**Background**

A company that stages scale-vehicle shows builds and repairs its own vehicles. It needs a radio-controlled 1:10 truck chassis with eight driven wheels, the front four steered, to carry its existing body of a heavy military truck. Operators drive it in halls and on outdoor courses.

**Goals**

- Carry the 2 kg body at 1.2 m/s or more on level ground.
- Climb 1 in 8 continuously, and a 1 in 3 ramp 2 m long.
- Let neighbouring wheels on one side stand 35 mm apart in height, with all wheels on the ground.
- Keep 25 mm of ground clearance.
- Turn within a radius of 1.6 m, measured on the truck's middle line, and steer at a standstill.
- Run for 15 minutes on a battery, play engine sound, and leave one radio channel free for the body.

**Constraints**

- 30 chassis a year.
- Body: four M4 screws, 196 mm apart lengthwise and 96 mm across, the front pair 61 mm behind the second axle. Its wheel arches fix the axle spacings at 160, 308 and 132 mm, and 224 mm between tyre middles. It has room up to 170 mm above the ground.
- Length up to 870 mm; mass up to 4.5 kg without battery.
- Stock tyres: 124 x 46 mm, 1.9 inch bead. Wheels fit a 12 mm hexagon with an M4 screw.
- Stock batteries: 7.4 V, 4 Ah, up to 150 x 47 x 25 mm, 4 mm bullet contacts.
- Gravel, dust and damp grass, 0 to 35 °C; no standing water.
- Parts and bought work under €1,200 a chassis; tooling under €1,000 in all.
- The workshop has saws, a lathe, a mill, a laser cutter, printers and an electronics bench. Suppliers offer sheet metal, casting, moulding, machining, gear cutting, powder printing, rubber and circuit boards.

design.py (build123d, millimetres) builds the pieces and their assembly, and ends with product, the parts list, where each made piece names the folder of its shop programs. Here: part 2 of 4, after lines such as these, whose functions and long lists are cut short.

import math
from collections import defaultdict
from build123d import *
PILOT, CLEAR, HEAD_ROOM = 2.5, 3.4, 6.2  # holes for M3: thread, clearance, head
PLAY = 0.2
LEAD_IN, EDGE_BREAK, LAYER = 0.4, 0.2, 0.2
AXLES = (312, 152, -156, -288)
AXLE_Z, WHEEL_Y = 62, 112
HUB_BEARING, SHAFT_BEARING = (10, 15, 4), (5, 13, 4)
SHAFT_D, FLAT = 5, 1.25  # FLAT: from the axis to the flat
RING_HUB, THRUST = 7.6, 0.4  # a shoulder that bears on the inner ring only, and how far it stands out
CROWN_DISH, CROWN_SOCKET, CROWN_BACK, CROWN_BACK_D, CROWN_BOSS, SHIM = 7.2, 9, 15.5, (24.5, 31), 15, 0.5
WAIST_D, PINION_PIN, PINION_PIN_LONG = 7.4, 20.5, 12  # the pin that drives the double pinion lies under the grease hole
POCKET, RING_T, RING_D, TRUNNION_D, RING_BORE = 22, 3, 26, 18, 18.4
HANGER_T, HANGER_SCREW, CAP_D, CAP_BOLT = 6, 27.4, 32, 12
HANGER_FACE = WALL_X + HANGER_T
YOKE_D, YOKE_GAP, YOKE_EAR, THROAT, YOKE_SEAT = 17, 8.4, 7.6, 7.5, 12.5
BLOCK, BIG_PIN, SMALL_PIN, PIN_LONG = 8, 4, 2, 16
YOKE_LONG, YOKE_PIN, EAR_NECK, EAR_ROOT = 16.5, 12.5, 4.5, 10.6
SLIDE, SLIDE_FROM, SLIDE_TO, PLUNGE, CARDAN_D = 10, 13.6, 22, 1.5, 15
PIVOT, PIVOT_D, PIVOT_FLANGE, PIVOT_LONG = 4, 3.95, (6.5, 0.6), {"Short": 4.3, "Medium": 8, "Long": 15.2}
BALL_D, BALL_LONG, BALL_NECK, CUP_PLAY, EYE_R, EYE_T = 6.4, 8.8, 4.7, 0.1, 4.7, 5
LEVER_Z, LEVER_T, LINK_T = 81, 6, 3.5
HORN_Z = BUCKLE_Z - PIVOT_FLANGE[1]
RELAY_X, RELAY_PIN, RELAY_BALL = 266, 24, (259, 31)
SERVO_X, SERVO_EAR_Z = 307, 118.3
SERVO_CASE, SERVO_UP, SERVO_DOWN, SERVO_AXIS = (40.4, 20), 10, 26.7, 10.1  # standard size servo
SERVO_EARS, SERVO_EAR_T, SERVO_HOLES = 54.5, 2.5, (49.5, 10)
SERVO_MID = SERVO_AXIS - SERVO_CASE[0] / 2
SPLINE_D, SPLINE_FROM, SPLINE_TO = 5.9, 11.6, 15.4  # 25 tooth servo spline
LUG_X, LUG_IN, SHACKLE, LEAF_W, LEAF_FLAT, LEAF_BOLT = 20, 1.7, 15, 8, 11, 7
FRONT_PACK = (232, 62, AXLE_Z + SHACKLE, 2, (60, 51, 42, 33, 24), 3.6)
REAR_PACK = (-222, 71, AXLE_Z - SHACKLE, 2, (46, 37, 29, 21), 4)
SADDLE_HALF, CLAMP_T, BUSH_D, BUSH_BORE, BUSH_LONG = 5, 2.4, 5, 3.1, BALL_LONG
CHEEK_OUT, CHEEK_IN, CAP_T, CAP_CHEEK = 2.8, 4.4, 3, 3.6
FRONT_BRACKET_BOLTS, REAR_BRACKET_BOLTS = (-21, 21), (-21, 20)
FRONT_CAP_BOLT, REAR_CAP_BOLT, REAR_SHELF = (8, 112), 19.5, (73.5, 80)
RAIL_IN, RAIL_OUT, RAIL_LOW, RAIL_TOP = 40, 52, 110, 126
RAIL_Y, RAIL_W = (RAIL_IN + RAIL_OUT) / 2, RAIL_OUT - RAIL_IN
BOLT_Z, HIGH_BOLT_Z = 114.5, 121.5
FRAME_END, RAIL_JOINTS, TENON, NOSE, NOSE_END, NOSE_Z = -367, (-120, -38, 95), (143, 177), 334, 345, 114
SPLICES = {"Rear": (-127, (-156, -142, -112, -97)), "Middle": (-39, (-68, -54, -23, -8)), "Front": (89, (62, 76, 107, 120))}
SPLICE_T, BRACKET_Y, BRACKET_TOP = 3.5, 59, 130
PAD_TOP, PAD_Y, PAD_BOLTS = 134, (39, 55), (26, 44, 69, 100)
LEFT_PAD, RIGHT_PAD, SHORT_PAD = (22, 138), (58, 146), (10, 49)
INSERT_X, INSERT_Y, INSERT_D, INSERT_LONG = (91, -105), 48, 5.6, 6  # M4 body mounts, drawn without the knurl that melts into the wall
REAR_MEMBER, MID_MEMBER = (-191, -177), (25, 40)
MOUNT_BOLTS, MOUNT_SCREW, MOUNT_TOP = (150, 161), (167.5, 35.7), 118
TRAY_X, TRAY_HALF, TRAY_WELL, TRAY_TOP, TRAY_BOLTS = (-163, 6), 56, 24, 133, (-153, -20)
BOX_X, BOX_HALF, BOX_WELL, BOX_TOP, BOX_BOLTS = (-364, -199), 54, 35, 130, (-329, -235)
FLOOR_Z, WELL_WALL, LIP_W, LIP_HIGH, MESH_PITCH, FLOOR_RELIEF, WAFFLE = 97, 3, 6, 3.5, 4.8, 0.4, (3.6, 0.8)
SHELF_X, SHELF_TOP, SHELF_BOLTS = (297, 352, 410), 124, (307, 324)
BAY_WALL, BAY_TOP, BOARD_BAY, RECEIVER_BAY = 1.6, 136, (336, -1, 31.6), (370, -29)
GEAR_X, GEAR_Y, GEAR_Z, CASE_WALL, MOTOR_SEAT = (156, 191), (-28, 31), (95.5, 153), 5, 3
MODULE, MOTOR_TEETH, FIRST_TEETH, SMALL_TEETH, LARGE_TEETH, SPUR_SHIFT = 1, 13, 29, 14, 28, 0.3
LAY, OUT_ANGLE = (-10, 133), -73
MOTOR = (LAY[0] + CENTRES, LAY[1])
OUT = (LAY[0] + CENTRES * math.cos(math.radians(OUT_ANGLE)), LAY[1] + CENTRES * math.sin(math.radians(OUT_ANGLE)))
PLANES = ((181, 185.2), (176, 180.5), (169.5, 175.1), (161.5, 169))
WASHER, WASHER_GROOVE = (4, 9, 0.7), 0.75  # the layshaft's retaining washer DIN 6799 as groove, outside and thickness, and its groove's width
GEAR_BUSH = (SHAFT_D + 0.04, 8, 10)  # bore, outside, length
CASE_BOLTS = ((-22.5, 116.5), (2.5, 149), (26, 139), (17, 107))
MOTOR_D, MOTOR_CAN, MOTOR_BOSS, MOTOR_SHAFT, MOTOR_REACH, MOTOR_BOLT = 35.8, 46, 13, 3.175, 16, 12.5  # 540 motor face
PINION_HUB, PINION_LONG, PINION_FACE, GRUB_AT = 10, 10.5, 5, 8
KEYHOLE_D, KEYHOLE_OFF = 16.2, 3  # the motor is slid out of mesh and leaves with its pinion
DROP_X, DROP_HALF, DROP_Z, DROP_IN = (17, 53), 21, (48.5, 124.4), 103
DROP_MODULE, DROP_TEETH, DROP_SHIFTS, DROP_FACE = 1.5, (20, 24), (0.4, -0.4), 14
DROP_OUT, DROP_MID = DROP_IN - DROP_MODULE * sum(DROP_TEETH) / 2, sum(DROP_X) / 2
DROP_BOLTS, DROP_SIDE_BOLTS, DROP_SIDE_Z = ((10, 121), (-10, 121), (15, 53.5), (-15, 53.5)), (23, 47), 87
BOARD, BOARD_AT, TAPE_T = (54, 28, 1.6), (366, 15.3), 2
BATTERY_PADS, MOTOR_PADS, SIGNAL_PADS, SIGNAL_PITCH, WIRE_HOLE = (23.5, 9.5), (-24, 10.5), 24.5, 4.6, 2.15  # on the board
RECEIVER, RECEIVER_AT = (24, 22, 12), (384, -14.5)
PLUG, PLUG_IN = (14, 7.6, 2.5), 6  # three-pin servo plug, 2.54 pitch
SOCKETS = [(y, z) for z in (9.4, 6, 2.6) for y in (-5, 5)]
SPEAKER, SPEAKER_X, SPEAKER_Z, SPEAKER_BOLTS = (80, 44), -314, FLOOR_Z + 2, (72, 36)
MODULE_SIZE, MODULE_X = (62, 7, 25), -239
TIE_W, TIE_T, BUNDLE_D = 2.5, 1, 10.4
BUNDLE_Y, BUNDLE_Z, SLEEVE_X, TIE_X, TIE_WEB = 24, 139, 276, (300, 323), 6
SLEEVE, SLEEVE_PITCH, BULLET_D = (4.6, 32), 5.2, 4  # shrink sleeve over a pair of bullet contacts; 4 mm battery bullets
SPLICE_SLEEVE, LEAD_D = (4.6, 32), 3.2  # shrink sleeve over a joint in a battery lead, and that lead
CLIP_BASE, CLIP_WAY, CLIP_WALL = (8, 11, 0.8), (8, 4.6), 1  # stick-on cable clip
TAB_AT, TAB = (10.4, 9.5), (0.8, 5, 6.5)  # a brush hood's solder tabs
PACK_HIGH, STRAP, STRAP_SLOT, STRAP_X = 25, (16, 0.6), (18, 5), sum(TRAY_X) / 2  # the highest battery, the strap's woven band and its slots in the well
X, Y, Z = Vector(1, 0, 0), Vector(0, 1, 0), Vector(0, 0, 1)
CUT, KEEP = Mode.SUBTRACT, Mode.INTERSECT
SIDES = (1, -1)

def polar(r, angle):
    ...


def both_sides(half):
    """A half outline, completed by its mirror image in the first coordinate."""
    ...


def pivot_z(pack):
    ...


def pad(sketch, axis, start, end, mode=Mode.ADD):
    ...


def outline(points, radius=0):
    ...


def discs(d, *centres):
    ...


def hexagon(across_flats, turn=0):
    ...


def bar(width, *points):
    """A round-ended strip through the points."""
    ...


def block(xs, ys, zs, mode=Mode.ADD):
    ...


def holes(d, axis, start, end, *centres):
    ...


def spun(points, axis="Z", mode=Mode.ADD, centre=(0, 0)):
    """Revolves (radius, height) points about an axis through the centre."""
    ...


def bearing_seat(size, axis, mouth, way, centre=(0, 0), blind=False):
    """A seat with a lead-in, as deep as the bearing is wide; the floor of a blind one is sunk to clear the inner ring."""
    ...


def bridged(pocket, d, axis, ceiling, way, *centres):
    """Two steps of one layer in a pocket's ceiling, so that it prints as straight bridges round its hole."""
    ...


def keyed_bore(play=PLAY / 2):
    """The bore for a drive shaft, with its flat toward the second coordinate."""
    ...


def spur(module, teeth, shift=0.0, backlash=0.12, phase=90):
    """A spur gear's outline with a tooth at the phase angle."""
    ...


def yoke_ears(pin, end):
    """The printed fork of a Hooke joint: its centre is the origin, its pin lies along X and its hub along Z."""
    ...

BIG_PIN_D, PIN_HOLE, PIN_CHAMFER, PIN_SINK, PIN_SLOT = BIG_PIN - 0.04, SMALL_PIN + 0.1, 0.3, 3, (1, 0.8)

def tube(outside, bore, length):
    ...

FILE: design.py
def make_shackle():
    gap, eyes = BALL_LONG / 2, ((0, -SHACKLE / 2), (0, SHACKLE / 2))
    with BuildPart() as shackle:
        pad(bar(8, *eyes), "Y", -gap - CHEEK_IN, gap + CHEEK_OUT)
        for side in SIDES:
            block((-5, 5), (-gap, gap), (side * 1, side * SHACKLE), CUT)
        holes(CLEAR, "Y", gap, gap + CHEEK_OUT, *eyes)
        holes(PILOT, "Y", -gap - CHEEK_IN, -gap, *eyes)
    return shackle.part


# Spring brackets: x = 0 at the pivot, y = 0 on the rail's outer face

FRONT_SEAT, REAR_SEAT = (pack[1] - BUSH_LONG / 2 - RAIL_OUT for pack in (FRONT_PACK, REAR_PACK))
FRONT_PIVOT, REAR_PIVOT = (0, pivot_z(FRONT_PACK)), (0, pivot_z(REAR_PACK))
FRONT_CAP_SPOTS = [(side * FRONT_CAP_BOLT[0], FRONT_CAP_BOLT[1]) for side in SIDES]
REAR_PLATE = 4


def make_front_spring_bracket():
    with BuildPart() as bracket:
        pad(outline(both_sides([(4, FRONT_PIVOT[1] - 6), (16, 106), (27, 106), (27, 122)]), 1.5), "Y", 0, FRONT_SEAT)
        holes(CLEAR, "Y", 0, FRONT_SEAT, *[(x, BOLT_Z) for x in FRONT_BRACKET_BOLTS])
        holes(PILOT, "Y", 0, FRONT_SEAT, FRONT_PIVOT, *FRONT_CAP_SPOTS)
    return bracket.part


def make_front_pivot_cap():
    cheek, under = FRONT_SEAT + BUSH_LONG, FRONT_PIVOT[1] + 7.7
    with BuildPart() as cap:
        block((-12, 12), (FRONT_SEAT, FRONT_SEAT + CAP_T), (under, FRONT_CAP_BOLT[1] + 4))
        pad(outline(both_sides([(8, FRONT_SEAT), (8, FRONT_SEAT + CAP_T), (4.5, cheek + CAP_CHEEK)])), "Z", under, under + 3.6)
        pad(bar(9, FRONT_PIVOT, (0, under - 0.9)), "Y", cheek, cheek + CAP_CHEEK)
        holes(CLEAR, "Y", FRONT_SEAT, cheek + CAP_CHEEK, FRONT_PIVOT, *FRONT_CAP_SPOTS)
    return cap.part


def rear_spring_bracket():
    cheek = REAR_SEAT + BUSH_LONG
    with BuildPart() as bracket:
        block((-27, 26), (0, REAR_PLATE), (108, 124))
        pad(outline([(0, 108), (REAR_PLATE, 108), (cheek, REAR_SHELF[1]), (cheek, REAR_SHELF[0]), (0, REAR_SHELF[0])]), "X", -27, -7.2)
        pad(outline([(-27, cheek - 10), (-17, cheek), (-27, cheek)]), "Z", REAR_SHELF[0], 108, CUT)
        block((-8, 7), (0, cheek), REAR_SHELF)
        pad(bar(12, REAR_PIVOT, (0, REAR_SHELF[0])), "Y", 0, REAR_SEAT)
        holes(CLEAR, "Y", 0, REAR_PLATE, *[(x, BOLT_Z) for x in REAR_BRACKET_BOLTS])
        holes(PILOT, "Y", 0, REAR_SEAT, REAR_PIVOT)
        holes(PILOT, "Z", *REAR_SHELF, (0, REAR_CAP_BOLT))
    return bracket.part


def make_left_rear_spring_bracket():
    return rear_spring_bracket()


def make_right_rear_spring_bracket():
    with BuildPart() as bracket:
        add(mirror(rear_spring_bracket(), Plane.YZ, mode=Mode.PRIVATE))
    return bracket.part


def make_rear_pivot_cap():
    cheek, top = REAR_SEAT + BUSH_LONG, REAR_SHELF[1] + CAP_T
    with BuildPart() as cap:
        block((-7, 7), (REAR_SEAT, cheek + CAP_CHEEK), (REAR_SHELF[1], top))
        pad(outline(both_sides([(3.5, REAR_PIVOT[1] - 4.5), (7, REAR_PIVOT[1]), (7, top)])), "Y", cheek, cheek + CAP_CHEEK)
        holes(CLEAR, "Y", cheek, cheek + CAP_CHEEK, REAR_PIVOT)
        holes(CLEAR, "Z", REAR_SHELF[1], top, (0, REAR_CAP_BOLT))
    return cap.part


# Gearbox, in the frame's coordinates; its gears turn about X, with x = 0 on their rear face

GEAR_IN = (GEAR_X[0] + CASE_WALL, GEAR_X[1] - CASE_WALL)
MOTOR_SPOTS, KEYHOLE = [(MOTOR[0], MOTOR[1] + side * MOTOR_BOLT) for side in SIDES], (MOTOR[0] + KEYHOLE_OFF, MOTOR[1])
DRIVE_PIN_X = PLANES[3][1] - 1.4  # the pin by which the output gear drives its shaft
SPACER_X, SPACER_D, SPACER_BORE = PLANES[2][0] + GEAR_BUSH[2] + PLAY, 7, 5.1
GEAR_ROOM = MODULE * (FIRST_TEETH + 2) + 1


def gearbox_outline():
    (right, left), (low, top) = GEAR_Y, GEAR_Z
    return outline([(right + 13, low), (left - 13, low), (left, low + 15), (left, top - 9), (left - 9, top), (right + 9, top), (right, top - 9),
                    (right, low + 15)])


def make_gearbox_housing():
    with BuildPart() as case:
        pad(gearbox_outline(), "X", GEAR_IN[0], GEAR_X[1])
        for side, wall in zip(SIDES, GEAR_Y[::-1]):
            ear = outline([(GEAR_IN[0], wall - side), (GEAR_IN[0], side * (RAIL_IN - 0.5)), (MOUNT_SCREW[0] + 5, side * (RAIL_IN - 0.5)),
                           (MOUNT_SCREW[0] + 5 + RAIL_IN - abs(wall), wall - side)])
            pad(ear, "Z", MOUNT_TOP, MOUNT_TOP + 4)
            holes(CLEAR, "Z", MOUNT_TOP, MOUNT_TOP + 4, (MOUNT_SCREW[0], side * MOUNT_SCREW[1]))
        pinion_room = bar(KEYHOLE_D + 1.3, MOTOR, KEYHOLE) + bar(9, *MOTOR_SPOTS)
        pad(discs(GEAR_ROOM, LAY, OUT) + pinion_room + outline([LAY, OUT, MOTOR_SPOTS[1], MOTOR]), "X", *GEAR_IN, CUT)
        for spot in (LAY, OUT):
            bearing_seat(SHAFT_BEARING, "X", GEAR_IN[1], 1, spot)
        holes(SHAFT_BEARING[1] - 1.5, "X", GEAR_IN[1], GEAR_X[1], LAY, OUT)
        holes(MOTOR_BOSS + 0.2, "X", GEAR_IN[1], GEAR_X[1], MOTOR)
        holes(KEYHOLE_D, "X", GEAR_IN[1], GEAR_X[1], KEYHOLE)
        holes(CLEAR, "X", GEAR_IN[1], GEAR_X[1], *MOTOR_SPOTS)
        holes(HEAD_ROOM, "X", GEAR_IN[1], GEAR_X[1] - MOTOR_SEAT, *MOTOR_SPOTS)
        holes(PILOT, "X", GEAR_IN[0], GEAR_IN[0] + 11, *CASE_BOLTS)
        holes(SMALL_PIN, "X", GEAR_IN[0], GEAR_IN[0] + 7, *CASE_DOWELS)
    return case.part


CASE_DOWELS, ACCESS_D, KEY_PLUG = ((26, 120), (22, 147)), 4, (4.5, 4, 6, 0.6)  # the plug as shank, its length, head and its height


def make_gearbox_cover():
    with BuildPart() as cover:
        pad(gearbox_outline(), "X", GEAR_X[0], GEAR_IN[0])
        for spot in (LAY, OUT):
            bearing_seat(SHAFT_BEARING, "X", GEAR_IN[0], -1, spot, spot == LAY)
        holes(SHAFT_BEARING[1] - 2.5, "X", GEAR_X[0], GEAR_IN[0], OUT)
        holes(CLEAR, "X", GEAR_X[0], GEAR_IN[0], *CASE_BOLTS)
        holes(HEAD_ROOM, "X", GEAR_X[0], GEAR_X[0] + 2, *CASE_BOLTS)
        bridged(discs(HEAD_ROOM), CLEAR, "X", GEAR_X[0] + 2, 1, *CASE_BOLTS)
        holes(SMALL_PIN + 0.1, "X", GEAR_IN[0] - 3.5, GEAR_IN[0], *CASE_DOWELS)
        holes(ACCESS_D, "X", GEAR_X[0], GEAR_IN[0], *MOTOR_SPOTS)  # a key reaches the motor's screws through these, past the gears
    return cover.part


def make_gearbox_mount():
    with BuildPart() as mount:
        block((MOUNT_BOLTS[0] - 4, MOUNT_SCREW[0] + 5), (-4.3, 4.3), (RAIL_LOW - 2, MOUNT_TOP))
        holes(PILOT, "Y", -5, 5, *[(x, BOLT_Z) for x in MOUNT_BOLTS])
        holes(PILOT, "Z", RAIL_LOW - 2, MOUNT_TOP, (MOUNT_SCREW[0], 0))
    return mount.part


def cluster(wheel_teeth, wheel, pinion, bore):
    """A wheel and the pinion behind it."""
    with BuildPart() as gear:
        pad(spur(MODULE, wheel_teeth, -SPUR_SHIFT), "X", wheel[0] - pinion[0], wheel[1] - pinion[0])
        pad(spur(MODULE, SMALL_TEETH, SPUR_SHIFT), "X", 0, wheel[0] - pinion[0])
        pad(bore, "X", 0, wheel[1] - pinion[0], CUT)
    return gear.part


def make_first_cluster_gear():  # its bush runs free on the layshaft
    return cluster(FIRST_TEETH, PLANES[0], PLANES[1], discs(GEAR_BUSH[1]))


def make_second_cluster_gear():  # its bush runs free on the output shaft
    return cluster(LARGE_TEETH, PLANES[1], PLANES[2], discs(GEAR_BUSH[1]))


def make_third_cluster_gear():  # keyed to the layshaft
    return cluster(LARGE_TEETH, PLANES[2], PLANES[3], keyed_bore())


def make_output_gear():
    with BuildPart() as gear:
        pad(spur(MODULE, LARGE_TEETH, -SPUR_SHIFT), "X", 0, PLANES[3][1] - PLANES[3][0])
        pad(discs(RING_HUB), "X", 0, PLANES[3][1] + THRUST - PLANES[3][0])
        pad(keyed_bore(), "X", 0, PLANES[3][1] + THRUST - PLANES[3][0], CUT)
        pad(bar(SMALL_PIN + 0.1, (0, -PIN_LONG / 2 - 0.2), (0, PIN_LONG / 2 + 0.2)), "X", DRIVE_PIN_X - PLANES[3][0] - SMALL_PIN / 2 - 0.1,
            PLANES[3][1] + THRUST - PLANES[3][0], CUT)
    return gear.part


def make_gear_spacer():
    return tube(SPACER_D, SPACER_BORE, GEAR_IN[1] - SPACER_X)


MOTOR_BORE, PINION_BACKLASH = MOTOR_SHAFT + 0.025, 0.1


def make_motor_pinion():  # about Z, with the set screw along X
    with BuildPart() as gear:
        pad(spur(MODULE, MOTOR_TEETH, SPUR_SHIFT, PINION_BACKLASH, 0), "Z", 0, PINION_FACE)
        pad(discs(PINION_HUB), "Z", 0, PINION_LONG)
        chamfer(gear.edges().group_by(Axis.Z)[-1], PIN_CHAMFER)
        holes(MOTOR_BORE, "Z", 0, PINION_LONG)
        holes(3, "X", 0, PINION_HUB, (0, GRUB_AT))
    return gear.part


# Transfer case, in the frame's coordinates

DROP_SPOTS = ((0, DROP_IN), (0, DROP_OUT))
DROP_DOWELS = ((15.5, DROP_SIDE_Z), (-15.5, DROP_SIDE_Z))


def transfer_half(way, face, side_bolt, openings):
    (low, top), wall = DROP_Z, face - way * CASE_WALL
    span = sorted((DROP_MID, face))
    pad(outline(both_sides([(DROP_HALF - 4, low), (DROP_HALF, low + 4), (DROP_HALF, top - 8), (DROP_HALF - 8, top)])), "X", *span)
    for spot, teeth, shift in zip(DROP_SPOTS, DROP_TEETH, DROP_SHIFTS):
        holes(DROP_MODULE * (teeth + 2 + 2 * shift) + 1.2, "X", *sorted((DROP_MID, wall)), spot)
        bearing_seat(SHAFT_BEARING, "X", wall, way, spot, spot not in openings)
    pad(bar(23.5, (0, DROP_OUT + 8), (0, DROP_IN - 8)), "X", *sorted((DROP_MID, wall)), CUT)
    holes(SHAFT_BEARING[1] - 1.5, "X", *span, *openings)
    holes(SMALL_PIN + (0.1 if way > 0 else 0), "X", *sorted((DROP_MID, DROP_MID + way * (3.5 if way > 0 else 7))), *DROP_DOWELS)
    for side in SIDES:
        holes(PILOT, "Y", *sorted((side * DROP_HALF, side * (DROP_HALF - 10))), (side_bolt, DROP_SIDE_Z))
    holes(CLEAR if way > 0 else PILOT, "X", *span, *DROP_BOLTS)


def make_transfer_front_half():
    with BuildPart() as half:
        transfer_half(1, DROP_X[1], DROP_SIDE_BOLTS[1], DROP_SPOTS)
    return half.part


def make_transfer_rear_half():
    with BuildPart() as half:
        transfer_half(-1, DROP_X[0], DROP_SIDE_BOLTS[0], DROP_SPOTS[1:])
    return half.part


DROP_SHIM = DROP_X[0] + CASE_WALL


def transfer_gear(k):
    with BuildPart() as gear:
        pad(spur(DROP_MODULE, DROP_TEETH[k], DROP_SHIFTS[k], phase=90 + k * 180 / DROP_TEETH[k]), "X", 0, DROP_FACE)
        spun([(0, 0), (8, 0), (8, DROP_HUB - 4.2), (RING_HUB / 2, DROP_HUB), (0, DROP_HUB)], "X")
        pad(keyed_bore(), "X", 0, DROP_HUB, CUT)
    return gear.part


DROP_HUB = DROP_X[1] - DROP_X[0] - 2 * CASE_WALL - SHIM - PLAY


def make_transfer_input_gear():
    return transfer_gear(0)


def make_transfer_output_gear():
    return transfer_gear(1)


# Cardan shafts. A fixed yoke stands a little off the face that its shaft comes out of.

STAND_OFF = YOKE_LONG + 0.3
CARDANS = {
    "Upper": (Vector(GEAR_X[0] - STAND_OFF, *OUT), Vector(DROP_X[1] + STAND_OFF, 0, DROP_IN)),
    "Front": (Vector(DROP_X[1] + STAND_OFF, 0, DROP_OUT), Vector(AXLES[1] - HANGER_FACE - STAND_OFF, 0, AXLE_Z)),
    "Rear": (Vector(DROP_X[0] - STAND_OFF, 0, DROP_OUT), Vector(AXLES[2] + HANGER_FACE + STAND_OFF, 0, AXLE_Z)),
}


def make_fixed_yoke():
    with BuildPart() as yoke:
        yoke_ears(SMALL_PIN, YOKE_LONG)
        chamfer(yoke.edges().group_by(Axis.Z)[-1], 1)
        pad(keyed_bore(), "Z", THROAT, YOKE_LONG, CUT)
        holes(SMALL_PIN, "Y", -YOKE_D, YOKE_D, (0, YOKE_PIN))
    return yoke.part


def make_sliding_yoke():
    with BuildPart() as yoke:
        yoke_ears(BIG_PIN, THROAT + 2)
        spun([(0, THROAT + 2), (YOKE_D / 2, THROAT + 2), (SLIDE / 2 - 0.5, THROAT + 2.5 + (YOKE_D - SLIDE) / 2), (0, THROAT + 2.5 + (YOKE_D - SLIDE) / 2)])
        pad(hexagon(SLIDE), "Z", THROAT, SLIDE_TO)
        chamfer(yoke.faces().sort_by(Axis.Z)[-1].edges(), LEAD_IN)
    return yoke.part


def cardan_tube(name):
    start, end = CARDANS[name]
    length = (end - start).length
    mouth, lead_in = length - SLIDE_FROM, SLIDE / 2 + 1.2
    with BuildPart() as part:
        yoke_ears(BIG_PIN, THROAT + 4)
        spun([(0, THROAT + 4), (YOKE_D / 2, THROAT + 4), (CARDAN_D / 2, THROAT + 5.5), (CARDAN_D / 2, mouth - LEAD_IN), (CARDAN_D / 2 - LEAD_IN, mouth),
              (0, mouth)])
        pad(hexagon(SLIDE + 0.3), "Z", length - SLIDE_TO - PLUNGE, mouth, CUT)
        spun([(0, mouth), (lead_in, mouth), (0, mouth - lead_in)], mode=CUT)
    return part.part


def make_upper_cardan_tube():
    return cardan_tube("Upper")


def make_front_cardan_tube():
    return cardan_tube("Front")


def make_rear_cardan_tube():
    return cardan_tube("Rear")


# Steel drive shafts along X, as their ends, their flats and their cross holes in the frame's x

def shaft_end(cardan, end, way):
    """Where a shaft ends in a fixed yoke, and where its pin lies."""
    centre = CARDANS[cardan][end].X
    return centre + way * (THROAT + 0.5), centre + way * YOKE_PIN


OUT_END, IN_END = shaft_end("Upper", 0, 1), shaft_end("Upper", 1, -1)
FRONT_END, FRONT_BOGIE_END = shaft_end("Front", 0, -1), shaft_end("Front", 1, 1)
REAR_END, REAR_BOGIE_END = shaft_end("Rear", 0, 1), shaft_end("Rear", 1, -1)
NOSE_TIP, TAIL_TIP = AXLES[0] + POCKET + 5, AXLES[3] - POCKET - 5
SHAFTS = {
    "Layshaft": ((GEAR_X[0] + 1.2, GEAR_X[1] - 1), [(GEAR_X[0] + 1.2, PLANES[2][1] + 0.1)], []),
    "Gearbox output shaft": ((OUT_END[0], GEAR_X[1] - 1), [(OUT_END[0], PLANES[3][1] + THRUST + 0.1)], [OUT_END[1], DRIVE_PIN_X]),
    "Transfer input shaft": ((DROP_X[0] + 1.2, IN_END[0]), [(DROP_SHIM + SHIM - 0.1, IN_END[0])], [IN_END[1]]),
    "Transfer output shaft": ((REAR_END[0], FRONT_END[0]), [(REAR_END[0], FRONT_END[0])], [REAR_END[1], FRONT_END[1]]),
    "Front backbone shaft": ((FRONT_BOGIE_END[0], NOSE_TIP), [(FRONT_BOGIE_END[0], AXLES[1] + POCKET + 0.1), (AXLES[0] - POCKET - 0.1, NOSE_TIP)],
                             [FRONT_BOGIE_END[1], AXLES[1] + PINION_PIN, AXLES[0] - PINION_PIN]),
    "Rear backbone shaft": ((TAIL_TIP, REAR_BOGIE_END[0]), [(TAIL_TIP, AXLES[3] + POCKET + 0.1), (AXLES[2] - POCKET - 0.1, REAR_BOGIE_END[0])],
                            [AXLES[3] + PINION_PIN, AXLES[2] - PINION_PIN, REAR_BOGIE_END[1]]),
}
GROOVES = {"Layshaft": GEAR_IN[1] - WASHER_GROOVE}


def drive_shaft(name):
    (start, end), flats, pins = SHAFTS[name]
    with BuildPart() as shaft:
        pad(discs(SHAFT_D), "X", 0, end - start)
        chamfer(shaft.edges().filter_by(GeomType.CIRCLE), LEAD_IN)
        for flat in flats:
            block([x - start for x in flat], (-SHAFT_D, SHAFT_D), (FLAT, SHAFT_D), CUT)
        for x in pins:
            holes(SMALL_PIN, "Z", -SHAFT_D, SHAFT_D, (x - start, 0))
        if name in GROOVES:
            pad(discs(SHAFT_D + 1) - discs(WASHER[0]), "X", GROOVES[name] - start, GROOVES[name] + WASHER_GROOVE - start, CUT)
    return shaft.part


def make_layshaft():
    return drive_shaft("Layshaft")


def make_gearbox_output_shaft():
    return drive_shaft("Gearbox output shaft")


def make_transfer_input_shaft():
    return drive_shaft("Transfer input shaft")


def make_transfer_output_shaft():
    return drive_shaft("Transfer output shaft")


def make_front_backbone_shaft():
    return drive_shaft("Front backbone shaft")


def make_rear_backbone_shaft():
    return drive_shaft("Rear backbone shaft")


# Rails: x and z are the frame's, y = 0 is their middle, so that left and right are alike

HANGER_BOLTS = [x + way * HANGER_SCREW for x, way in zip(AXLES, (1, -1, 1, -1))]
MEMBER_SPOTS = [(sum(member) / 2, z) for member in (REAR_MEMBER, MID_MEMBER) for z in (BOLT_Z, HIGH_BOLT_Z)]
RAIL_THREADS = [x for _, bolts in SPLICES.values() for x in bolts] + [FRONT_PACK[0] + x for x in FRONT_BRACKET_BOLTS] + [REAR_PACK[0] + x
        for x in REAR_BRACKET_BOLTS]
RAIL_PASSES = MEMBER_SPOTS + [(x, BOLT_Z) for x in MOUNT_BOLTS] + [(x, HIGH_BOLT_Z) for x in SHELF_BOLTS]
HANGER_HEAD_Z, PAD_HEAD_Z, TENON_T = 118, RAIL_LOW + 2, 4


def rail(start, end):
    """A length of rail with all the holes that fall on it."""
    here = lambda x: start < x < end
    block((start, end), (-RAIL_W / 2, RAIL_W / 2), (RAIL_LOW, RAIL_TOP))
    for x in filter(here, RAIL_THREADS):
        holes(PILOT, "Y", -RAIL_W, RAIL_W, (x, BOLT_Z))
    for x, z in RAIL_PASSES:
        if here(x):
            holes(CLEAR, "Y", -RAIL_W, RAIL_W, (x, z))
    for x in filter(here, TRAY_BOLTS + BOX_BOLTS):
        holes(PILOT, "Z", RAIL_TOP - 8.5, RAIL_TOP, (x, 0))
    for x in filter(here, HANGER_BOLTS):
        holes(CLEAR, "Z", RAIL_LOW, RAIL_TOP, (x, 0))
        holes(HEAD_ROOM, "Z", HANGER_HEAD_Z, RAIL_TOP, (x, 0))
    for x in filter(here, PAD_BOLTS):
        holes(CLEAR, "Z", RAIL_LOW, RAIL_TOP, (x, 0))
        holes(HEAD_ROOM, "Z", RAIL_LOW, PAD_HEAD_Z, (x, 0))


def make_rear_rail():
    with BuildPart() as part:
        rail(FRAME_END, RAIL_JOINTS[0])
    return part.part


def make_tray_rail():
    with BuildPart() as part:
        rail(RAIL_JOINTS[0], RAIL_JOINTS[1])
    return part.part


def make_middle_rail():
    with BuildPart() as part:
        rail(RAIL_JOINTS[1], RAIL_JOINTS[2])
    return part.part


def make_forked_rail():
    with BuildPart() as part:
        rail(RAIL_JOINTS[2], TENON[1])
        bridged(discs(HEAD_ROOM), CLEAR, "Z", PAD_HEAD_Z, 1, (PAD_BOLTS[-1], 0))
        block((TENON[0] - PLAY, TENON[1]), (-TENON_T / 2 - 0.05, TENON_T / 2 + 0.05), (RAIL_LOW, RAIL_TOP), CUT)
    return part.part


def make_front_rail():
    with BuildPart() as part:
        rail(TENON[0], NOSE_END)
        for side in SIDES:
            block(TENON, (side * TENON_T / 2, side * RAIL_W), (RAIL_LOW, RAIL_TOP), CUT)
        pad(outline([(NOSE, RAIL_TOP), (NOSE + 1.5, NOSE_Z), (NOSE_END, NOSE_Z), (NOSE_END, RAIL_TOP)]), "Y", -RAIL_W, RAIL_W, CUT)
        holes(6.5, "Z", RAIL_TOP - 2, RAIL_TOP, (NOSE - 4.8, 0))  # socket for the cab's peg
    return part.part


def splice_plate(name, side):
    """A fishplate with its body bracket; y = 0 is the rail's outer face."""
    post, bolts = SPLICES[name]
    reach = BRACKET_Y - RAIL_OUT
    with BuildPart() as plate:
        block((bolts[0] - 5, bolts[-1] + 5), (0, SPLICE_T), (RAIL_LOW, RAIL_TOP - PLAY))
        pad(outline([(0, RAIL_LOW), (reach + 7, RAIL_LOW), (reach + 7, RAIL_TOP - 4), (reach + 3.5, RAIL_TOP - 4), (reach + 3.5, BRACKET_TOP),
                     (SPLICE_T + 0.7, BRACKET_TOP), (SPLICE_T + 0.7, RAIL_TOP - PLAY), (0, RAIL_TOP - PLAY)]), "X", post - 3.5, post + 3.5)
        pad(outline([(post + 3.5, SPLICE_T), (post + 11.5, SPLICE_T), (post + 3.5, reach + 7)]), "Z", RAIL_LOW, RAIL_LOW + 3)
        holes(CLEAR, "Y", 0, SPLICE_T, *[(x, BOLT_Z) for x in bolts])
        holes(PILOT, "Z", BRACKET_TOP - 10, BRACKET_TOP, (post, reach))
        if side < 0:
            mirror(about=Plane.XZ, mode=Mode.REPLACE)
    return plate.part


def make_left_rear_splice():
    return splice_plate("Rear", 1)


def make_right_rear_splice():
    return splice_plate("Rear", -1)


def make_left_middle_splice():
    return splice_plate("Middle", 1)


def make_right_middle_splice():
    return splice_plate("Middle", -1)


def make_left_front_splice():
    return splice_plate("Front", 1)


def make_right_front_splice():
    return splice_plate("Front", -1)


def rail_pad(span, side):
    here = lambda x: span[0] < x < span[1]
    with BuildPart() as part:
        block(span, [side * y for y in PAD_Y], (RAIL_TOP, PAD_TOP))
        holes(PILOT, "Z", RAIL_TOP, PAD_TOP - 1, *[(x, side * RAIL_Y) for x in filter(here, PAD_BOLTS)])
        if here(INSERT_X[0]):
            holes(INSERT_D, "Z", PAD_TOP - INSERT_LONG - 1, PAD_TOP, (INSERT_X[0], side * INSERT_Y))
            holes(7.5, "Z", RAIL_TOP, PAD_TOP, (HANGER_BOLTS[1], side * RAIL_Y))
        if side > 0:
            holes(4, "Z", PAD_TOP - 3, PAD_TOP, (SPLICES["Front"][1][2], PAD_Y[1] - 1))
    return part.part


def make_left_rail_pad():
    return rail_pad(LEFT_PAD, 1)


def make_right_rail_pad():
    return rail_pad(RIGHT_PAD, -1)


def make_short_rail_pad():
    return rail_pad(SHORT_PAD, -1)


def member_threads(spots):
    for side in SIDES:
        holes(PILOT, "Y", *sorted((side * RAIL_IN, side * (RAIL_IN - 9.5))), *spots)


def make_rear_cross_member():
    with BuildPart() as member:
        block(REAR_MEMBER, (-RAIL_IN, RAIL_IN), (RAIL_LOW, RAIL_TOP))
        member_threads(MEMBER_SPOTS[:2])
        for y in (-27, 0, 27):
            pad(bar(1.6, (MEMBER_SPOTS[0][0], y - 1), (MEMBER_SPOTS[0][0], y + 1)), "Z", RAIL_LOW, RAIL_TOP, CUT)
    return member.part


BRIDGE_TOP = DROP_Z[1] + 3.6


def make_transfer_cross_member():
    inner = DROP_HALF + 0.1
    with BuildPart() as member:
        pad(outline(both_sides([(inner - 8, DROP_Z[1]), (inner, DROP_Z[1] - 8), (inner, 100), (inner + CAP_T, 100), (RAIL_IN, RAIL_LOW),
                                (RAIL_IN, RAIL_TOP - 1.5), (RAIL_IN - 3.5, BRIDGE_TOP)])), "X", *MID_MEMBER)
        cheek = outline([(MID_MEMBER[0], 106), (DROP_SIDE_BOLTS[0] - 4, 97), (DROP_SIDE_BOLTS[0] - 4, DROP_SIDE_Z - 4.5),
                         (DROP_SIDE_BOLTS[1] + 4, DROP_SIDE_Z - 4.5), (DROP_SIDE_BOLTS[1] + 4, 94), (MID_MEMBER[1], 106)])
        for side in SIDES:
            pad(cheek, "Y", *sorted((side * DROP_HALF, side * (inner + CAP_T))))
        member_threads(MEMBER_SPOTS[2:])
        holes(CLEAR, "Y", -RAIL_IN, RAIL_IN, *[(x, DROP_SIDE_Z) for x in DROP_SIDE_BOLTS])
    return member.part


# Trays and shelf, in the frame's coordinates

def sunk_tray(span, half, well, top, floor_t, bolts):
    """A well that hangs between the rails from two flanges, with a lip at each end."""
    inside = (span[0] + LIP_W, span[1] - LIP_W)
    block(span, (-half, half), (RAIL_TOP, top))
    block((inside[0] - WELL_WALL, inside[1] + WELL_WALL), (-well - WELL_WALL, well + WELL_WALL), (FLOOR_Z - floor_t, RAIL_TOP))
    pad(outline(both_sides([(well, FLOOR_Z), (well, top - 2), (well + 2, top)])), "X", *inside, CUT)
    for x in (span[0], inside[1]):
        pad(outline([(x, top), (x + LIP_W, top), (x + LIP_W, top + LIP_HIGH - 1.5), (x + LIP_W - 1.5, top + LIP_HIGH), (x + 1.5, top + LIP_HIGH),
                     (x, top + LIP_HIGH - 1.5)]), "Y", -half, half)
    for x in bolts:
        for side in SIDES:
            spun([(0, RAIL_TOP), (CLEAR / 2, RAIL_TOP), (CLEAR / 2, top - 1.66), (3.36, top), (0, top)], "Z", CUT, (x, side * RAIL_Y))


def floor_grooves(span, half):
    with BuildSketch() as grooves:
        with Locations(Location((sum(span) / 2, 0), -45)):
            with GridLocations(MESH_PITCH, 1, int((span[1] - span[0] + 2 * half) * 0.71 / MESH_PITCH) + 1, 1):
                Rectangle(1, 2 * (span[1] - span[0] + half))
        with Locations((sum(span) / 2, 0)):
            Rectangle(span[1] - span[0], 2 * half, mode=KEEP)
    pad(grooves.sketch, "Z", FLOOR_Z - FLOOR_RELIEF, FLOOR_Z, CUT)


def floor_diamonds(span, half):
    """The waffle that keeps the battery from sliding."""
    step = MESH_PITCH * math.sqrt(2)
    along, across = int((span[1] - span[0]) / step), int(2 * half / step)
    with BuildSketch() as diamonds:
        with Locations((sum(span) / 2, 0)):
            for less in (0, 1):
                with GridLocations(step, step, along - less, across - less):
                    Rectangle(WAFFLE[0], WAFFLE[0], rotation=45)
    pad(diamonds.sketch, "Z", FLOOR_Z - WAFFLE[1], FLOOR_Z, CUT)


def make_battery_tray():
    with BuildPart() as tray:
        sunk_tray(TRAY_X, TRAY_HALF, TRAY_WELL, TRAY_TOP, WELL_WALL, TRAY_BOLTS)
        holes(INSERT_D, "Z", RAIL_TOP, TRAY_TOP, *[(INSERT_X[1], side * INSERT_Y) for side in SIDES])
        pad(outline([(-23, 117), (-7, 117), (-7, 131), (-23, 131)], 3), "X", TRAY_X[1] - LIP_W, TRAY_X[1], CUT)  # way for the battery leads
        floor_diamonds((TRAY_X[0] + LIP_W, TRAY_X[1] - LIP_W), TRAY_WELL)
        block([STRAP_X + side * STRAP_SLOT[0] / 2 for side in SIDES], [side * (TRAY_WELL + 2 * WELL_WALL) for side in SIDES],
              (RAIL_TOP - STRAP_SLOT[1], RAIL_TOP), CUT)  # the strap passes both walls here
    return tray.part


def make_battery_strap():  # round the well and, through the slots in its walls, over the pack; drawn without its soft pile and its overlap
    (wide, thick), side, low, top = STRAP, TRAY_WELL + WELL_WALL, FLOOR_Z - WELL_WALL, FLOOR_Z + PACK_HIGH
    with BuildPart() as strap:
        block((-wide / 2, wide / 2), (-side - thick, side + thick), (low - thick, top + thick))
        fillet(strap.edges().filter_by(Axis.X), thick)
        block((-wide / 2, wide / 2), (-side, side), (low, top), CUT)
    return strap.part


SPEAKER_SPOTS = [(SPEAKER_X + u * SPEAKER_BOLTS[0] / 2, v * SPEAKER_BOLTS[1] / 2) for u in SIDES for v in SIDES]
HOOK_X, HOOK_Z = (-311, -233), 116

def make_speaker_box():
    with BuildPart() as box:
        sunk_tray(BOX_X, BOX_HALF, BOX_WELL, BOX_TOP, 5.4, BOX_BOLTS)
        block((BOX_X[0] + LIP_W, SPEAKER_X + SPEAKER[0] / 2), (-SPEAKER[1] / 2, SPEAKER[1] / 2), (FLOOR_Z, SPEAKER_Z))  # the speaker's seat
        holes(PILOT, "Z", FLOOR_Z - 6, SPEAKER_Z, *SPEAKER_SPOTS)
        for k in range(-4, 5):  # sound slots
            pad(bar(3.5, (SPEAKER_X + 6.5 * k, abs(k) * 2 - 15), (SPEAKER_X + 6.5 * k, 15 - abs(k) * 2)), "Z", FLOOR_Z - 6, SPEAKER_Z, CUT)
        pad(outline([(-9, 101), (13, 101), (13, 113), (-9, 113)], 3), "X", BOX_X[1] - LIP_W, BOX_X[1], CUT)  # way for the leads
        holes(6.5, "Z", RAIL_TOP, BOX_TOP, *[(HANGER_BOLTS[3], side * RAIL_Y) for side in SIDES])  # over the hanger's screws
        for x in HOOK_X:
            pad(outline([(BOX_WELL, HOOK_Z - 9), (BOX_WELL - 7, HOOK_Z - 2), (BOX_WELL - 7, HOOK_Z + 5), (BOX_WELL - 5.6, HOOK_Z + 5),
                         (BOX_WELL - 5.6, HOOK_Z - 1), (BOX_WELL, HOOK_Z - 1)]), "X", x - 5.5, x + 5.5)
        floor_grooves((SPEAKER_X + SPEAKER[0] / 2 + 1, BOX_X[1] - LIP_W - 0.5), BOX_WELL - 0.5)
    return box.part


SERVO_SPOTS = [(SERVO_X + u * SERVO_HOLES[1] / 2, SERVO_MID + v * SERVO_HOLES[0] / 2) for u in SIDES for v in SIDES]


def make_electronics_shelf():
    rear, step, front = SHELF_X
    window = [SERVO_MID + side * (SERVO_CASE[0] / 2 + 0.3) for side in SIDES]
    with BuildPart() as shelf:
        block((rear, step), (-RAIL_IN, RAIL_IN), (SERVO_EAR_Z, SHELF_TOP))
        block((step, front), (RECEIVER_BAY[1], BOARD_BAY[2]), (SERVO_EAR_Z, SHELF_TOP))
        for side in SIDES:
            block((rear, step), (side * RAIL_IN, side * (BOARD_BAY[2] + 0.4)), (SHELF_TOP, RAIL_TOP))
        for edge, side in zip(window, SIDES):
            block((rear, SERVO_X + 11), (edge, edge + side * 8), (SHELF_TOP, RAIL_TOP + 3))
        block((rear, SERVO_X + SERVO_CASE[1] / 2 + 0.3), window, (SERVO_EAR_Z, RAIL_TOP + 3), CUT)
        block((BOARD_BAY[0], front), BOARD_BAY[1:], (SHELF_TOP, BAY_TOP))
        block((RECEIVER_BAY[0], front), (RECEIVER_BAY[1], BOARD_BAY[1]), (SHELF_TOP, BAY_TOP))
        block((BOARD_BAY[0] + BAY_WALL, front), (BOARD_BAY[1] + BAY_WALL, BOARD_BAY[2] - BAY_WALL), (SHELF_TOP, BAY_TOP), CUT)
        block((BOARD_BAY[0], BOARD_BAY[0] + BAY_WALL), (BOARD_BAY[1] + BAY_WALL, BOARD_BAY[2] - BAY_WALL), (SHELF_TOP + 3, BAY_TOP), CUT)
        block((RECEIVER_BAY[0] + BAY_WALL, front - BAY_WALL), (RECEIVER_BAY[1] + BAY_WALL, BOARD_BAY[1]), (SHELF_TOP, BAY_TOP), CUT)
        block((front - 12, front), (RECEIVER_BAY[1] + BAY_WALL, BOARD_BAY[1] + BAY_WALL), (SHELF_TOP + 3, BAY_TOP), CUT)
        holes(PILOT, "Z", SERVO_EAR_Z, RAIL_TOP + 3, *SERVO_SPOTS)
        for side in SIDES:  # slots for the cable tie
            block((TIE_X[0] - 1.5, TIE_X[0] + 1.5), [BUNDLE_Y + side * (TIE_WEB / 2 + y) for y in (0, TIE_T + 0.4)], (SERVO_EAR_Z, SHELF_TOP), CUT)
        member_threads([(x, HIGH_BOLT_Z) for x in SHELF_BOLTS])
    return shelf.part


def make_controller_board():
    with BuildPart() as board:
        with BuildSketch():
            RectangleRounded(*BOARD[:2], 1)
        extrude(amount=BOARD[2])
        holes(WIRE_HOLE, "Z", 0, BOARD[2], *[(u, side * v) for u, v in (BATTERY_PADS, MOTOR_PADS) for side in SIDES])
    return board.part


# Bought parts, by their outer shapes and mating faces

def cap_screw(length, d=3, head=5.5, key=2.5):
    with BuildPart() as screw:
        spun([(0, -length), (d / 2 - 0.35, -length), (d / 2, 0.35 - length), (d / 2, 0), (head / 2, 0), (head / 2, d - 0.3), (head / 2 - 0.3, d), (0, d)])
        with BuildSketch(Plane.XY.offset(d)):
            RegularPolygon(key / 2, 6, major_radius=False)
        extrude(amount=-0.55 * d, mode=CUT)
    return screw.part


def countersunk_screw(length):
    with BuildPart() as screw:
        spun([(0, -length), (1.15, -length), (1.5, 0.35 - length), (1.5, -1.86), (3.36, 0), (0, 0)])
        for turn in (0, 90):
            Box(3, 0.8, 2.6, rotation=(0, 0, turn), mode=CUT)
    return screw.part


def make_set_screw():
    with BuildPart() as screw:
        spun([(0, -4), (1.15, -4), (1.5, -3.65), (1.5, 0), (0, 0)])
        with BuildSketch():
            RegularPolygon(0.75, 6, major_radius=False)
        extrude(amount=-1.5, mode=CUT)
    return screw.part


def make_locknut():
    with BuildPart() as nut:
        with BuildSketch():
            RegularPolygon(2.75, 6, major_radius=False)
        extrude(amount=2.4)
        spun([(0, 2.4), (2.6, 2.4), (2.2, 4), (0, 4)])
        holes(3, "Z", 0, 4)
    return nut.part


def make_retaining_washer():  # it opens toward X
    groove, outside, thick = WASHER
    with BuildPart() as washer:
        pad(discs(outside) - discs(groove), "Z", 0, thick)
        pad(outline([(0, -1.67), (1.1, -1.67), (outside / 2, -3), (outside / 2, 3), (1.1, 1.67), (0, 1.67)]), "Z", 0, thick, CUT)
    return washer.part


def make_key_plug():
    shank, length, head, high = KEY_PLUG
    with BuildPart() as plug:
        spun([(0, -length), (ACCESS_D / 2 - LEAD_IN, -length), (shank / 2, 1 - length), (shank / 2, 0), (head / 2, 0), (head / 2 - high, high), (0, high)])
    return plug.part


def dowel(length):
    with BuildPart() as pin:
        pad(discs(SMALL_PIN), "Z", 0, length)
        chamfer(pin.edges().filter_by(GeomType.CIRCLE), 0.2)
    return pin.part


def ring(bore, outside, width):
    with BuildPart() as part:
        pad(discs(outside) - discs(bore), "Z", 0, width)
    return part.part


def inner_ring(size):
    return ring(size[0], size[0] + (size[1] - size[0]) * 0.325, size[2])


def outer_ring(size):
    """The outer ring with the balls and the sunk shields."""
    bore, lip, r, width = (size[0] + (size[1] - size[0]) * 0.325) / 2 + 0.05, size[1] / 2 - (size[1] - size[0]) * 0.16, size[1] / 2, size[2]
    with BuildPart() as part:
        spun([(bore, 0.3), (lip, 0.3), (lip, 0), (r, 0), (r, width), (lip, width), (lip, width - 0.3), (bore, width - 0.3)])
    return part.part


def make_motor_can():  # the face is z = 0 and the shaft points up; the screw holes lie along X
    with BuildPart() as can:
        spun([(0, 4.5), (MOTOR_BOSS / 2, 4.5), (MOTOR_BOSS / 2, 0), (MOTOR_D / 2 - 0.6, 0), (MOTOR_D / 2, -0.6), (MOTOR_D / 2, -8), (MOTOR_D / 2 - 0.5, -8.5),
              (MOTOR_D / 2, -9), (MOTOR_D / 2, -MOTOR_CAN),
              (MOTOR_D / 2 - 0.8, -MOTOR_CAN), (MOTOR_D / 2 - 0.8, -MOTOR_CAN - 3), (6, -MOTOR_CAN - 3), (6, -MOTOR_CAN - 12), (4.5, -MOTOR_CAN - 13.5),
              (0, -MOTOR_CAN - 13.5)])
        holes(MOTOR_SHAFT + 0.05, "Z", -MOTOR_CAN, 4.5)
        holes(3, "Z", -4, 0, (MOTOR_BOLT, 0), (-MOTOR_BOLT, 0))
        for side in SIDES:  # the end bell's screws
            pad(discs(4, (side * 13.5, 0)), "Z", -MOTOR_CAN - 4.5, -MOTOR_CAN - 3)
            block((side * 11.5, side * 15.5), (-0.3, 0.3), (-MOTOR_CAN - 4.5, -MOTOR_CAN - 3.8), CUT)
        for z in (-19, -33):  # the tabs that hold the magnets
            for y in (-4.5, 4.5):
                block((MOTOR_D / 2 - 1.6, MOTOR_D), (y - 1.2, y + 1.2), (z - 2, z + 2), CUT)
    return can.part


def make_motor_shaft():
    with BuildPart() as shaft:
        pad(discs(MOTOR_SHAFT), "Z", 1 - MOTOR_CAN, MOTOR_REACH)
        block((MOTOR_SHAFT / 2 - 0.3, 3), (-3, 3), (6, MOTOR_REACH), CUT)
    return shaft.part


def make_brush_hood():  # heat sink, brush guide and solder tabs; z = 0 on the end bell
    with BuildPart() as hood:
        pad((discs(MOTOR_D - 1.6) - discs(12.4)) & outline(both_sides([(15, 3), (15, 18)])), "Z", -1, 0)
        block((-2.8, 2.8), (6.5, 16), (-6.5, -1))
        for side in SIDES:
            with Locations((side * TAB_AT[0], TAB_AT[1], -1)):
                Box(*TAB, align=(Align.CENTER, Align.CENTER, Align.MAX))
            pad(discs(3.5, (side * 6, 13)), "Z", -6.5, -1)
    return hood.part


def make_motor_capacitor():  # it stands on a brush hood's post and quenches the brushes' sparks
    with BuildPart() as capacitor:
        spun([(0, 0), (1.5, 0), (2, -1), (1.7, -4), (2, -7), (1.3, -8), (0, -8)])
    return capacitor.part


def make_motor_terminal():  # an insulated receptacle; the tab enters at z = 0 and the lead leaves below
    with BuildPart() as terminal:
        with BuildSketch():
            RectangleRounded(3.4, TAB[1] + 2, 1)
        extrude(amount=-TAB[2] - 1)
        spun([(0, -TAB[2] - 1), (1.7, -TAB[2] - 1), (1.7, -13), (0, -13)])
        Box(*TAB, align=(Align.CENTER, Align.CENTER, Align.MAX), mode=CUT)
    return terminal.part


def make_servo_case():  # the ears' underside is z = 0, the output points up and the long end lies along -X
    length, width = SERVO_CASE
    with BuildPart() as case:
        with BuildSketch(Plane.XY.offset(-SERVO_DOWN)):
            with Locations((SERVO_MID, 0)):
                RectangleRounded(length, width, 1.5)
        extrude(amount=SERVO_DOWN + SERVO_UP)
        for z in (-2, 7 - SERVO_DOWN):  # seams of the three shells
            with BuildSketch(Plane.XY.offset(z)):
                with Locations((SERVO_MID, 0)):
                    Rectangle(length + 1, width + 1)
                    RectangleRounded(length - 0.6, width - 0.6, 1.2, mode=CUT)
            extrude(amount=0.3, mode=CUT)
        with BuildSketch():
            with Locations((SERVO_MID, 0)):
                RectangleRounded(SERVO_EARS, width - 1, 1.5)
                with GridLocations(*SERVO_HOLES, 2, 2):
                    Circle(2.1, mode=CUT)
        extrude(amount=SERVO_EAR_T)
        pad(discs(13), "Z", SERVO_UP, SPLINE_FROM)
        holes(SPLINE_D + 0.1, "Z", SPLINE_FROM - 5, SPLINE_FROM)
        corners = [(SERVO_MID + u * (length / 2 - 3), v * (width / 2 - 3)) for u in SIDES for v in SIDES]
        holes(4, "Z", -SERVO_DOWN, 1.5 - SERVO_DOWN, *corners)
        pad(discs(3.2, *corners), "Z", 0.5 - SERVO_DOWN, 1.5 - SERVO_DOWN)
        block((SERVO_AXIS - 1, SERVO_AXIS + 4), (-3.2, 3.2), (2 - SERVO_DOWN, 5.5 - SERVO_DOWN))  # cable boot
    return case.part


def spline(grow):
    return outline([polar(SPLINE_D / 2 - 0.3 * (k % 2) + grow, k * 360 / 50) for k in range(50)])


def make_servo_output():
    with BuildPart() as output:
        pad(discs(SPLINE_D), "Z", SPLINE_FROM - 5, SPLINE_FROM)
        pad(spline(0), "Z", SPLINE_FROM, SPLINE_TO)
        holes(3, "Z", SPLINE_TO - 6, SPLINE_TO)
    return output.part


HORN_FACE = SERVO_EAR_Z - HORN_Z


def make_servo_horn():  # in the servo's coordinates
    with BuildPart() as horn:
        pad(bar(7, (RELAY_PIN, 0), (-RELAY_PIN, 0)), "Z", HORN_FACE, HORN_FACE + 4)
        pad(discs(11), "Z", SPLINE_FROM + 0.5, HORN_FACE + 4)
        pad(spline(0.02), "Z", SPLINE_FROM, SPLINE_TO, CUT)
        holes(3.2, "Z", SPLINE_TO, HORN_FACE + 4)
        holes(HEAD_ROOM, "Z", SPLINE_TO + 3.5, HORN_FACE + 4)
        holes(3, "Z", HORN_FACE, HORN_FACE + 4, (RELAY_PIN, 0), (-RELAY_PIN, 0))
    return horn.part


def make_turnbuckle():
    length = SERVO_X - RELAY_X
    with BuildPart() as link:
        pad(discs(7, (0, 0), (length, 0)), "Z", 0, LINK_T)
        pad(discs(2.8, (0, LINK_T / 2)), "X", 2.5, length - 2.5)
        for span in ((5, 12), (length - 12, length - 5)):
            pad(discs(4.4, (0, LINK_T / 2)), "X", *span)
        with BuildSketch(Plane((length / 2, 0, LINK_T / 2), z_dir=X)):
            RegularPolygon(2.6, 6)
        extrude(amount=1.8, both=True)
        holes(PIVOT, "Z", 0, LINK_T, (0, 0), (length, 0))
    return link.part


def make_speaker():  # it faces down
    with BuildPart() as speaker:
        with BuildSketch():
            RectangleRounded(*SPEAKER, 4)
            with GridLocations(*SPEAKER_BOLTS, 2, 2):
                Circle(CLEAR / 2, mode=CUT)
        extrude(amount=1)
        with BuildSketch(Plane.XY.offset(1)):
            SlotOverall(SPEAKER[0] - 6, SPEAKER[1] - 4)
        extrude(amount=2)
        with BuildSketch(Plane.XY.offset(3)):
            SlotOverall(SPEAKER[0] - 10, SPEAKER[1] - 7)
        with BuildSketch(Plane.XY.offset(12)):
            SlotOverall(40, 32)
        loft(ruled=True)
        spun([(0, 12), (15, 12), (15, 14), (17.5, 14), (17.5, 25), (15.5, 27), (6.5, 27), (6.5, 26.4), (0, 26.4)])
        block((22, 28), (-11, 11), (4, 12))  # terminal strip
        with BuildSketch():
            SlotOverall(SPEAKER[0] - 14, SPEAKER[1] - 10)
        with BuildSketch(Plane.XY.offset(10)):
            SlotOverall(18, 14)
        loft(ruled=True, mode=CUT)
    return speaker.part


def make_sound_module():  # a board in heat-shrink sleeve, standing on edge, with its plug at -X
    length, thick, high = MODULE_SIZE
    with BuildPart() as module:
        pad(outline([(-length / 2, 0), (length / 2, 0), (length / 2, thick), (20 - length / 2, thick), (9 - length / 2, thick + 6), (-length / 2, thick + 6)],
                    1.5), "Z", 0, high)
        block((-length / 2 - 8, -length / 2), (4, 11), (high - 11, high - 2))
    return module.part


def make_receiver():  # its sockets open toward X
    length, width, high = RECEIVER
    with BuildPart() as case:
        Box(length, width, high, align=(Align.CENTER, Align.CENTER, Align.MIN))
        chamfer(case.edges().group_by(Axis.Z)[-1], 0.8)
        block((-length / 2 + 3, 2), (3 - width / 2, width / 2 - 3), (high - 0.3, high), CUT)
        with BuildSketch(Plane.YZ.offset(length / 2)):
            with Locations(*SOCKETS):
                Rectangle(*PLUG[1:])
        extrude(amount=-PLUG_IN, mode=CUT)
    return case.part


def make_servo_plug():  # the lead enters at x = 0
    with BuildPart() as plug:
        Box(*PLUG, align=(Align.MIN, Align.CENTER, Align.CENTER))
        with BuildSketch(Plane.XY.offset(PLUG[2] / 2)):
            with Locations((4.5, 0)):
                with GridLocations(1, 2.54, 1, 3):
                    Rectangle(3, 1.4)
        extrude(amount=-0.5, mode=CUT)
    return plug.part


def sleeve(d, length):
    """Heat-shrink sleeve over bullet contacts, along Z from where the lead enters."""
    with BuildPart() as part:
        spun([(0, 0), (1.8, 0), (1.8, 2), (d / 2, 4), (d / 2, length / 2 - 1), (d / 2 - 0.3, length / 2), (d / 2, length / 2 + 1), (d / 2, length - 4),
              (1.8, length - 2), (1.8, length), (0, length)])
    return part.part


def make_splice_sleeve():
    with BuildPart() as part:
        add(sleeve(*SPLICE_SLEEVE))
        holes(LEAD_D, "Z", 0, SPLICE_SLEEVE[1])
    return part.part


def make_cable_clip():  # the leads run along X
    (length, width, base), half, top = CLIP_BASE, CLIP_WAY[0] / 2, CLIP_BASE[2] + CLIP_WAY[1]
    with BuildPart() as clip:
        pad(outline(both_sides([(half + CLIP_WALL, -CLIP_WALL), (half + CLIP_WALL, top + CLIP_WALL)]), CLIP_WALL), "X", -length / 2, length / 2)
        block((-length, length), (-width, width), (-CLIP_WALL, base), CUT)
        block((-length, length), (-half, half), (base, top), CUT)
        block((-length, length), (0, width), (base, base + 1.4), CUT)
        block((-length / 2, length / 2), (-width / 2, width / 2), (0, base))
    return clip.part


def bullet_socket(length):
    with BuildPart() as part:
        spun([(0, 0), (1.9, 0), (1.9, 3), (2.8, 6), (2.8, length), (BULLET_D / 2, length), (BULLET_D / 2, length - 9), (0, length - 9)])
    return part.part


def make_bullet_pin():
    with BuildPart() as pin:
        spun([(0, 0), (BULLET_D / 2, 0), (BULLET_D / 2, 11), (1.6, 11.5), (BULLET_D / 2, 16), (1.6, 20), (0.9, 21), (0, 21)])
        for turn in (0, 90):
            with Locations(Location((0, 0, 17.5), (0, 0, turn))):
                Box(BULLET_D, 0.4, 9, mode=CUT)
    return pin.part


def cable_tie(loop, head):
    """A closed tie about X, with its head on the given spot of its back."""
    with BuildPart() as tie:
        with BuildSketch(Plane.YZ):
            add(loop)
            offset(amount=TIE_T)
            with Locations(head):
                RectangleRounded(4.4, 3.6, 0.6)
            add(loop, mode=CUT)
        extrude(amount=TIE_W / 2, both=True)
    return tie.part


def make_rail_tie():
    return cable_tie(outline([(RAIL_OUT, RAIL_TOP), (RAIL_OUT, RAIL_LOW), (RAIL_IN, RAIL_LOW), (RAIL_IN - 6.8, RAIL_TOP - 5), (RAIL_IN - 6.8, RAIL_TOP)]),
                     (RAIL_IN - 3, RAIL_TOP + 2))


def make_mount_tie():
    inner = 2 * MOUNT_SCREW[1] - RAIL_IN
    return cable_tie(outline([(RAIL_OUT, RAIL_TOP), (RAIL_OUT, RAIL_LOW), (RAIL_IN, RAIL_LOW - 2), (inner, RAIL_LOW - 2), (inner, MOUNT_TOP),
                              (RAIL_IN - 5.5, RAIL_TOP)]), (RAIL_IN - 3, RAIL_TOP + 2))


def make_member_tie():
    rear, front = MID_MEMBER
    return cable_tie(outline([(rear, 101.6), (front, 101.6), (front, BRIDGE_TOP + 5), (rear, BRIDGE_TOP + 5)]), (rear - 2.4, BRIDGE_TOP + 1))


def make_shelf_tie():  # round the motor connectors and down through the shelf
    half = BUNDLE_D / 2
    loop = outline(both_sides([(TIE_WEB / 2, SERVO_EAR_Z), (TIE_WEB / 2, SHELF_TOP + 1), (half, BUNDLE_Z)])) + discs(BUNDLE_D, (0, BUNDLE_Z))
    return cable_tie(loop, (half + 2.4, BUNDLE_Z))


def make_white_bundle_tie():
    return cable_tie(discs(BUNDLE_D), (BUNDLE_D / 2 + 2.4, 0))


def foam_tape(length, width):
    with BuildPart() as tape:
        Box(length, width, TAPE_T, align=(Align.CENTER, Align.CENTER, Align.MIN))
    return tape.part


# Placing. Each call below records the copies, their body and their step in the order of assembly.

PLACES, BODIES = defaultdict(list), defaultdict(list, frame=[])
JOINS, JOINTS, LOOPS, COUPLES, STOPS, ORDER, WHEELS = [], [], [], [], [], [], []
HERE, WINDOWS = Location(), {}
LEVEL = {"swing 1 left": 0, "swing 1 right": 0}  # the second axle follows the first through the rockers


def at(point, z_dir, x_dir=None):
    return Location(Plane(Vector(point), x_dir=x_dir, z_dir=z_dir))


def xyz(vector):
    return [round(v, 4) for v in Vector(vector)]


def turned(frame, vector):
    return (frame * Pos(vector)).position - frame.position


def fit(steps, piece, places, body="frame", way=None, travel=40, **words):
    """Puts copies of a piece in one step, from the side that way points to, and gives the first copy's name."""
    names = []
    for place in places if isinstance(places, list) else [places]:
        PLACES[piece].append(place)
        names.append(f"{piece}-{len(PLACES[piece])}")
    BODIES[body] += names
    steps.append({"put": names, **({"from": xyz(way), "travel": travel} if way else {}), **words})
    return names[0]


def together(steps):
    """Makes one step of the last two, for the parts of a bought unit."""
    last = steps.pop()
    steps[-1]["put"] += last["put"]


def join_in(steps, name, parts, way=None, travel=60, **words):
    steps += [{"group": name, "steps": parts}, {"put": ["@" + name], **({"from": xyz(way), "travel": travel} if way else {}), **words}]


# A "Screw" forms its thread in plastic, whose grip locks it; at a pivot it is run home on a bush or ball.
# A "Bolt" runs in metal, with a locknut or medium thread locker, as does the set screw.
def screws(steps, size, points, way, body="frame", frame=HERE, kind="Screw"):
    return fit(steps, f"{kind} {size}", [frame * at(point, way) for point in points], body, turned(frame, way), int(size.partition("x")[2]) + 1)


def bearing(steps, kind, face, way, seat, body, shaft_body):
    """Pushes a bearing into its seat; face is the middle of the side that goes in first."""
    JOINS.append([fit(steps, f"{kind} bearing outer ring", at(face, way), body, way, 30), seat, "press"])
    inner = fit(steps, f"{kind} bearing inner ring", at(face, way), shaft_body)
    together(steps)
    return inner


# Grooved pins and dowels bite into their holes. Inner rings and bushes are push fits that shoulders shut in, inserts are melted in,
# and radio plugs and motor terminals hold by their contacts; all are drawn without interference and listed as pressed
def pressed(shaft, *parts):
    JOINS.extend([part, shaft, "press"] for part in parts)


def hinge(name, on, point, axis, span=None, **words):
    JOINTS.append({"name": name, "type": "hinge", "on": on, "moves": name, "at": xyz(point), "axis": xyz(axis), **({"range": list(span)} if span else {}),
                   **words})


def ball_link(name, on, start, to, end):
    JOINTS.append({"name": name, "type": "ball", "on": on, "moves": name, "at": xyz(start), "axis": xyz((Vector(end) - Vector(start)).normalized())})
    LOOPS.append({"between": [name, to], "type": "ball", "at": xyz(end), "axis": xyz((Vector(end) - Vector(start)).normalized())})


def pin_loop(first, second, point, axis):
    LOOPS.append({"between": [first, second], "at": xyz(point), "axis": xyz(axis)})


def hooke_loop(cross, yoke, centre, axis):
    """The small pin of a Hooke joint bears in both ears of its yoke."""
    for side in SIDES:
        pin_loop(cross, yoke, centre + axis * side * (YOKE_GAP + YOKE_D) / 4, axis)


def hooke_block(steps, centre, small, big, body, way):
    """The block and the large pin of a Hooke joint."""
    cross = fit(steps, "Joint block", at(centre, small.cross(big), small), body, way, 15)
    fit(steps, "Joint pin", at(centre, big, small), body, big, PIN_LONG + 2)
    return cross


def hooke_pin(steps, cross, centre, small, body):
    pressed(cross, fit(steps, "Cross pin", at(centre - small * PIN_LONG / 2, small), body, small, PIN_LONG + 2))


def fixed_yoke(steps, centre, way, body, shaft):
    """A cardan's end, pinned to the shaft that lies on the side of way."""
    fit(steps, "Fixed yoke", at(centre, X * way, Y * way), body, X * -way, 12)
    pressed(shaft, fit(steps, "Cross pin", at(centre + X * way * YOKE_PIN - Z * PIN_LONG / 2, Z), body, Z, PIN_LONG + 2))


def drive_shaft_in(steps, name, y, z, body, way, travel, turn=0):
    return fit(steps, name, Pos(SHAFTS[name][0][0], y, z) * Rot(turn, 0, 0), body, way, travel)
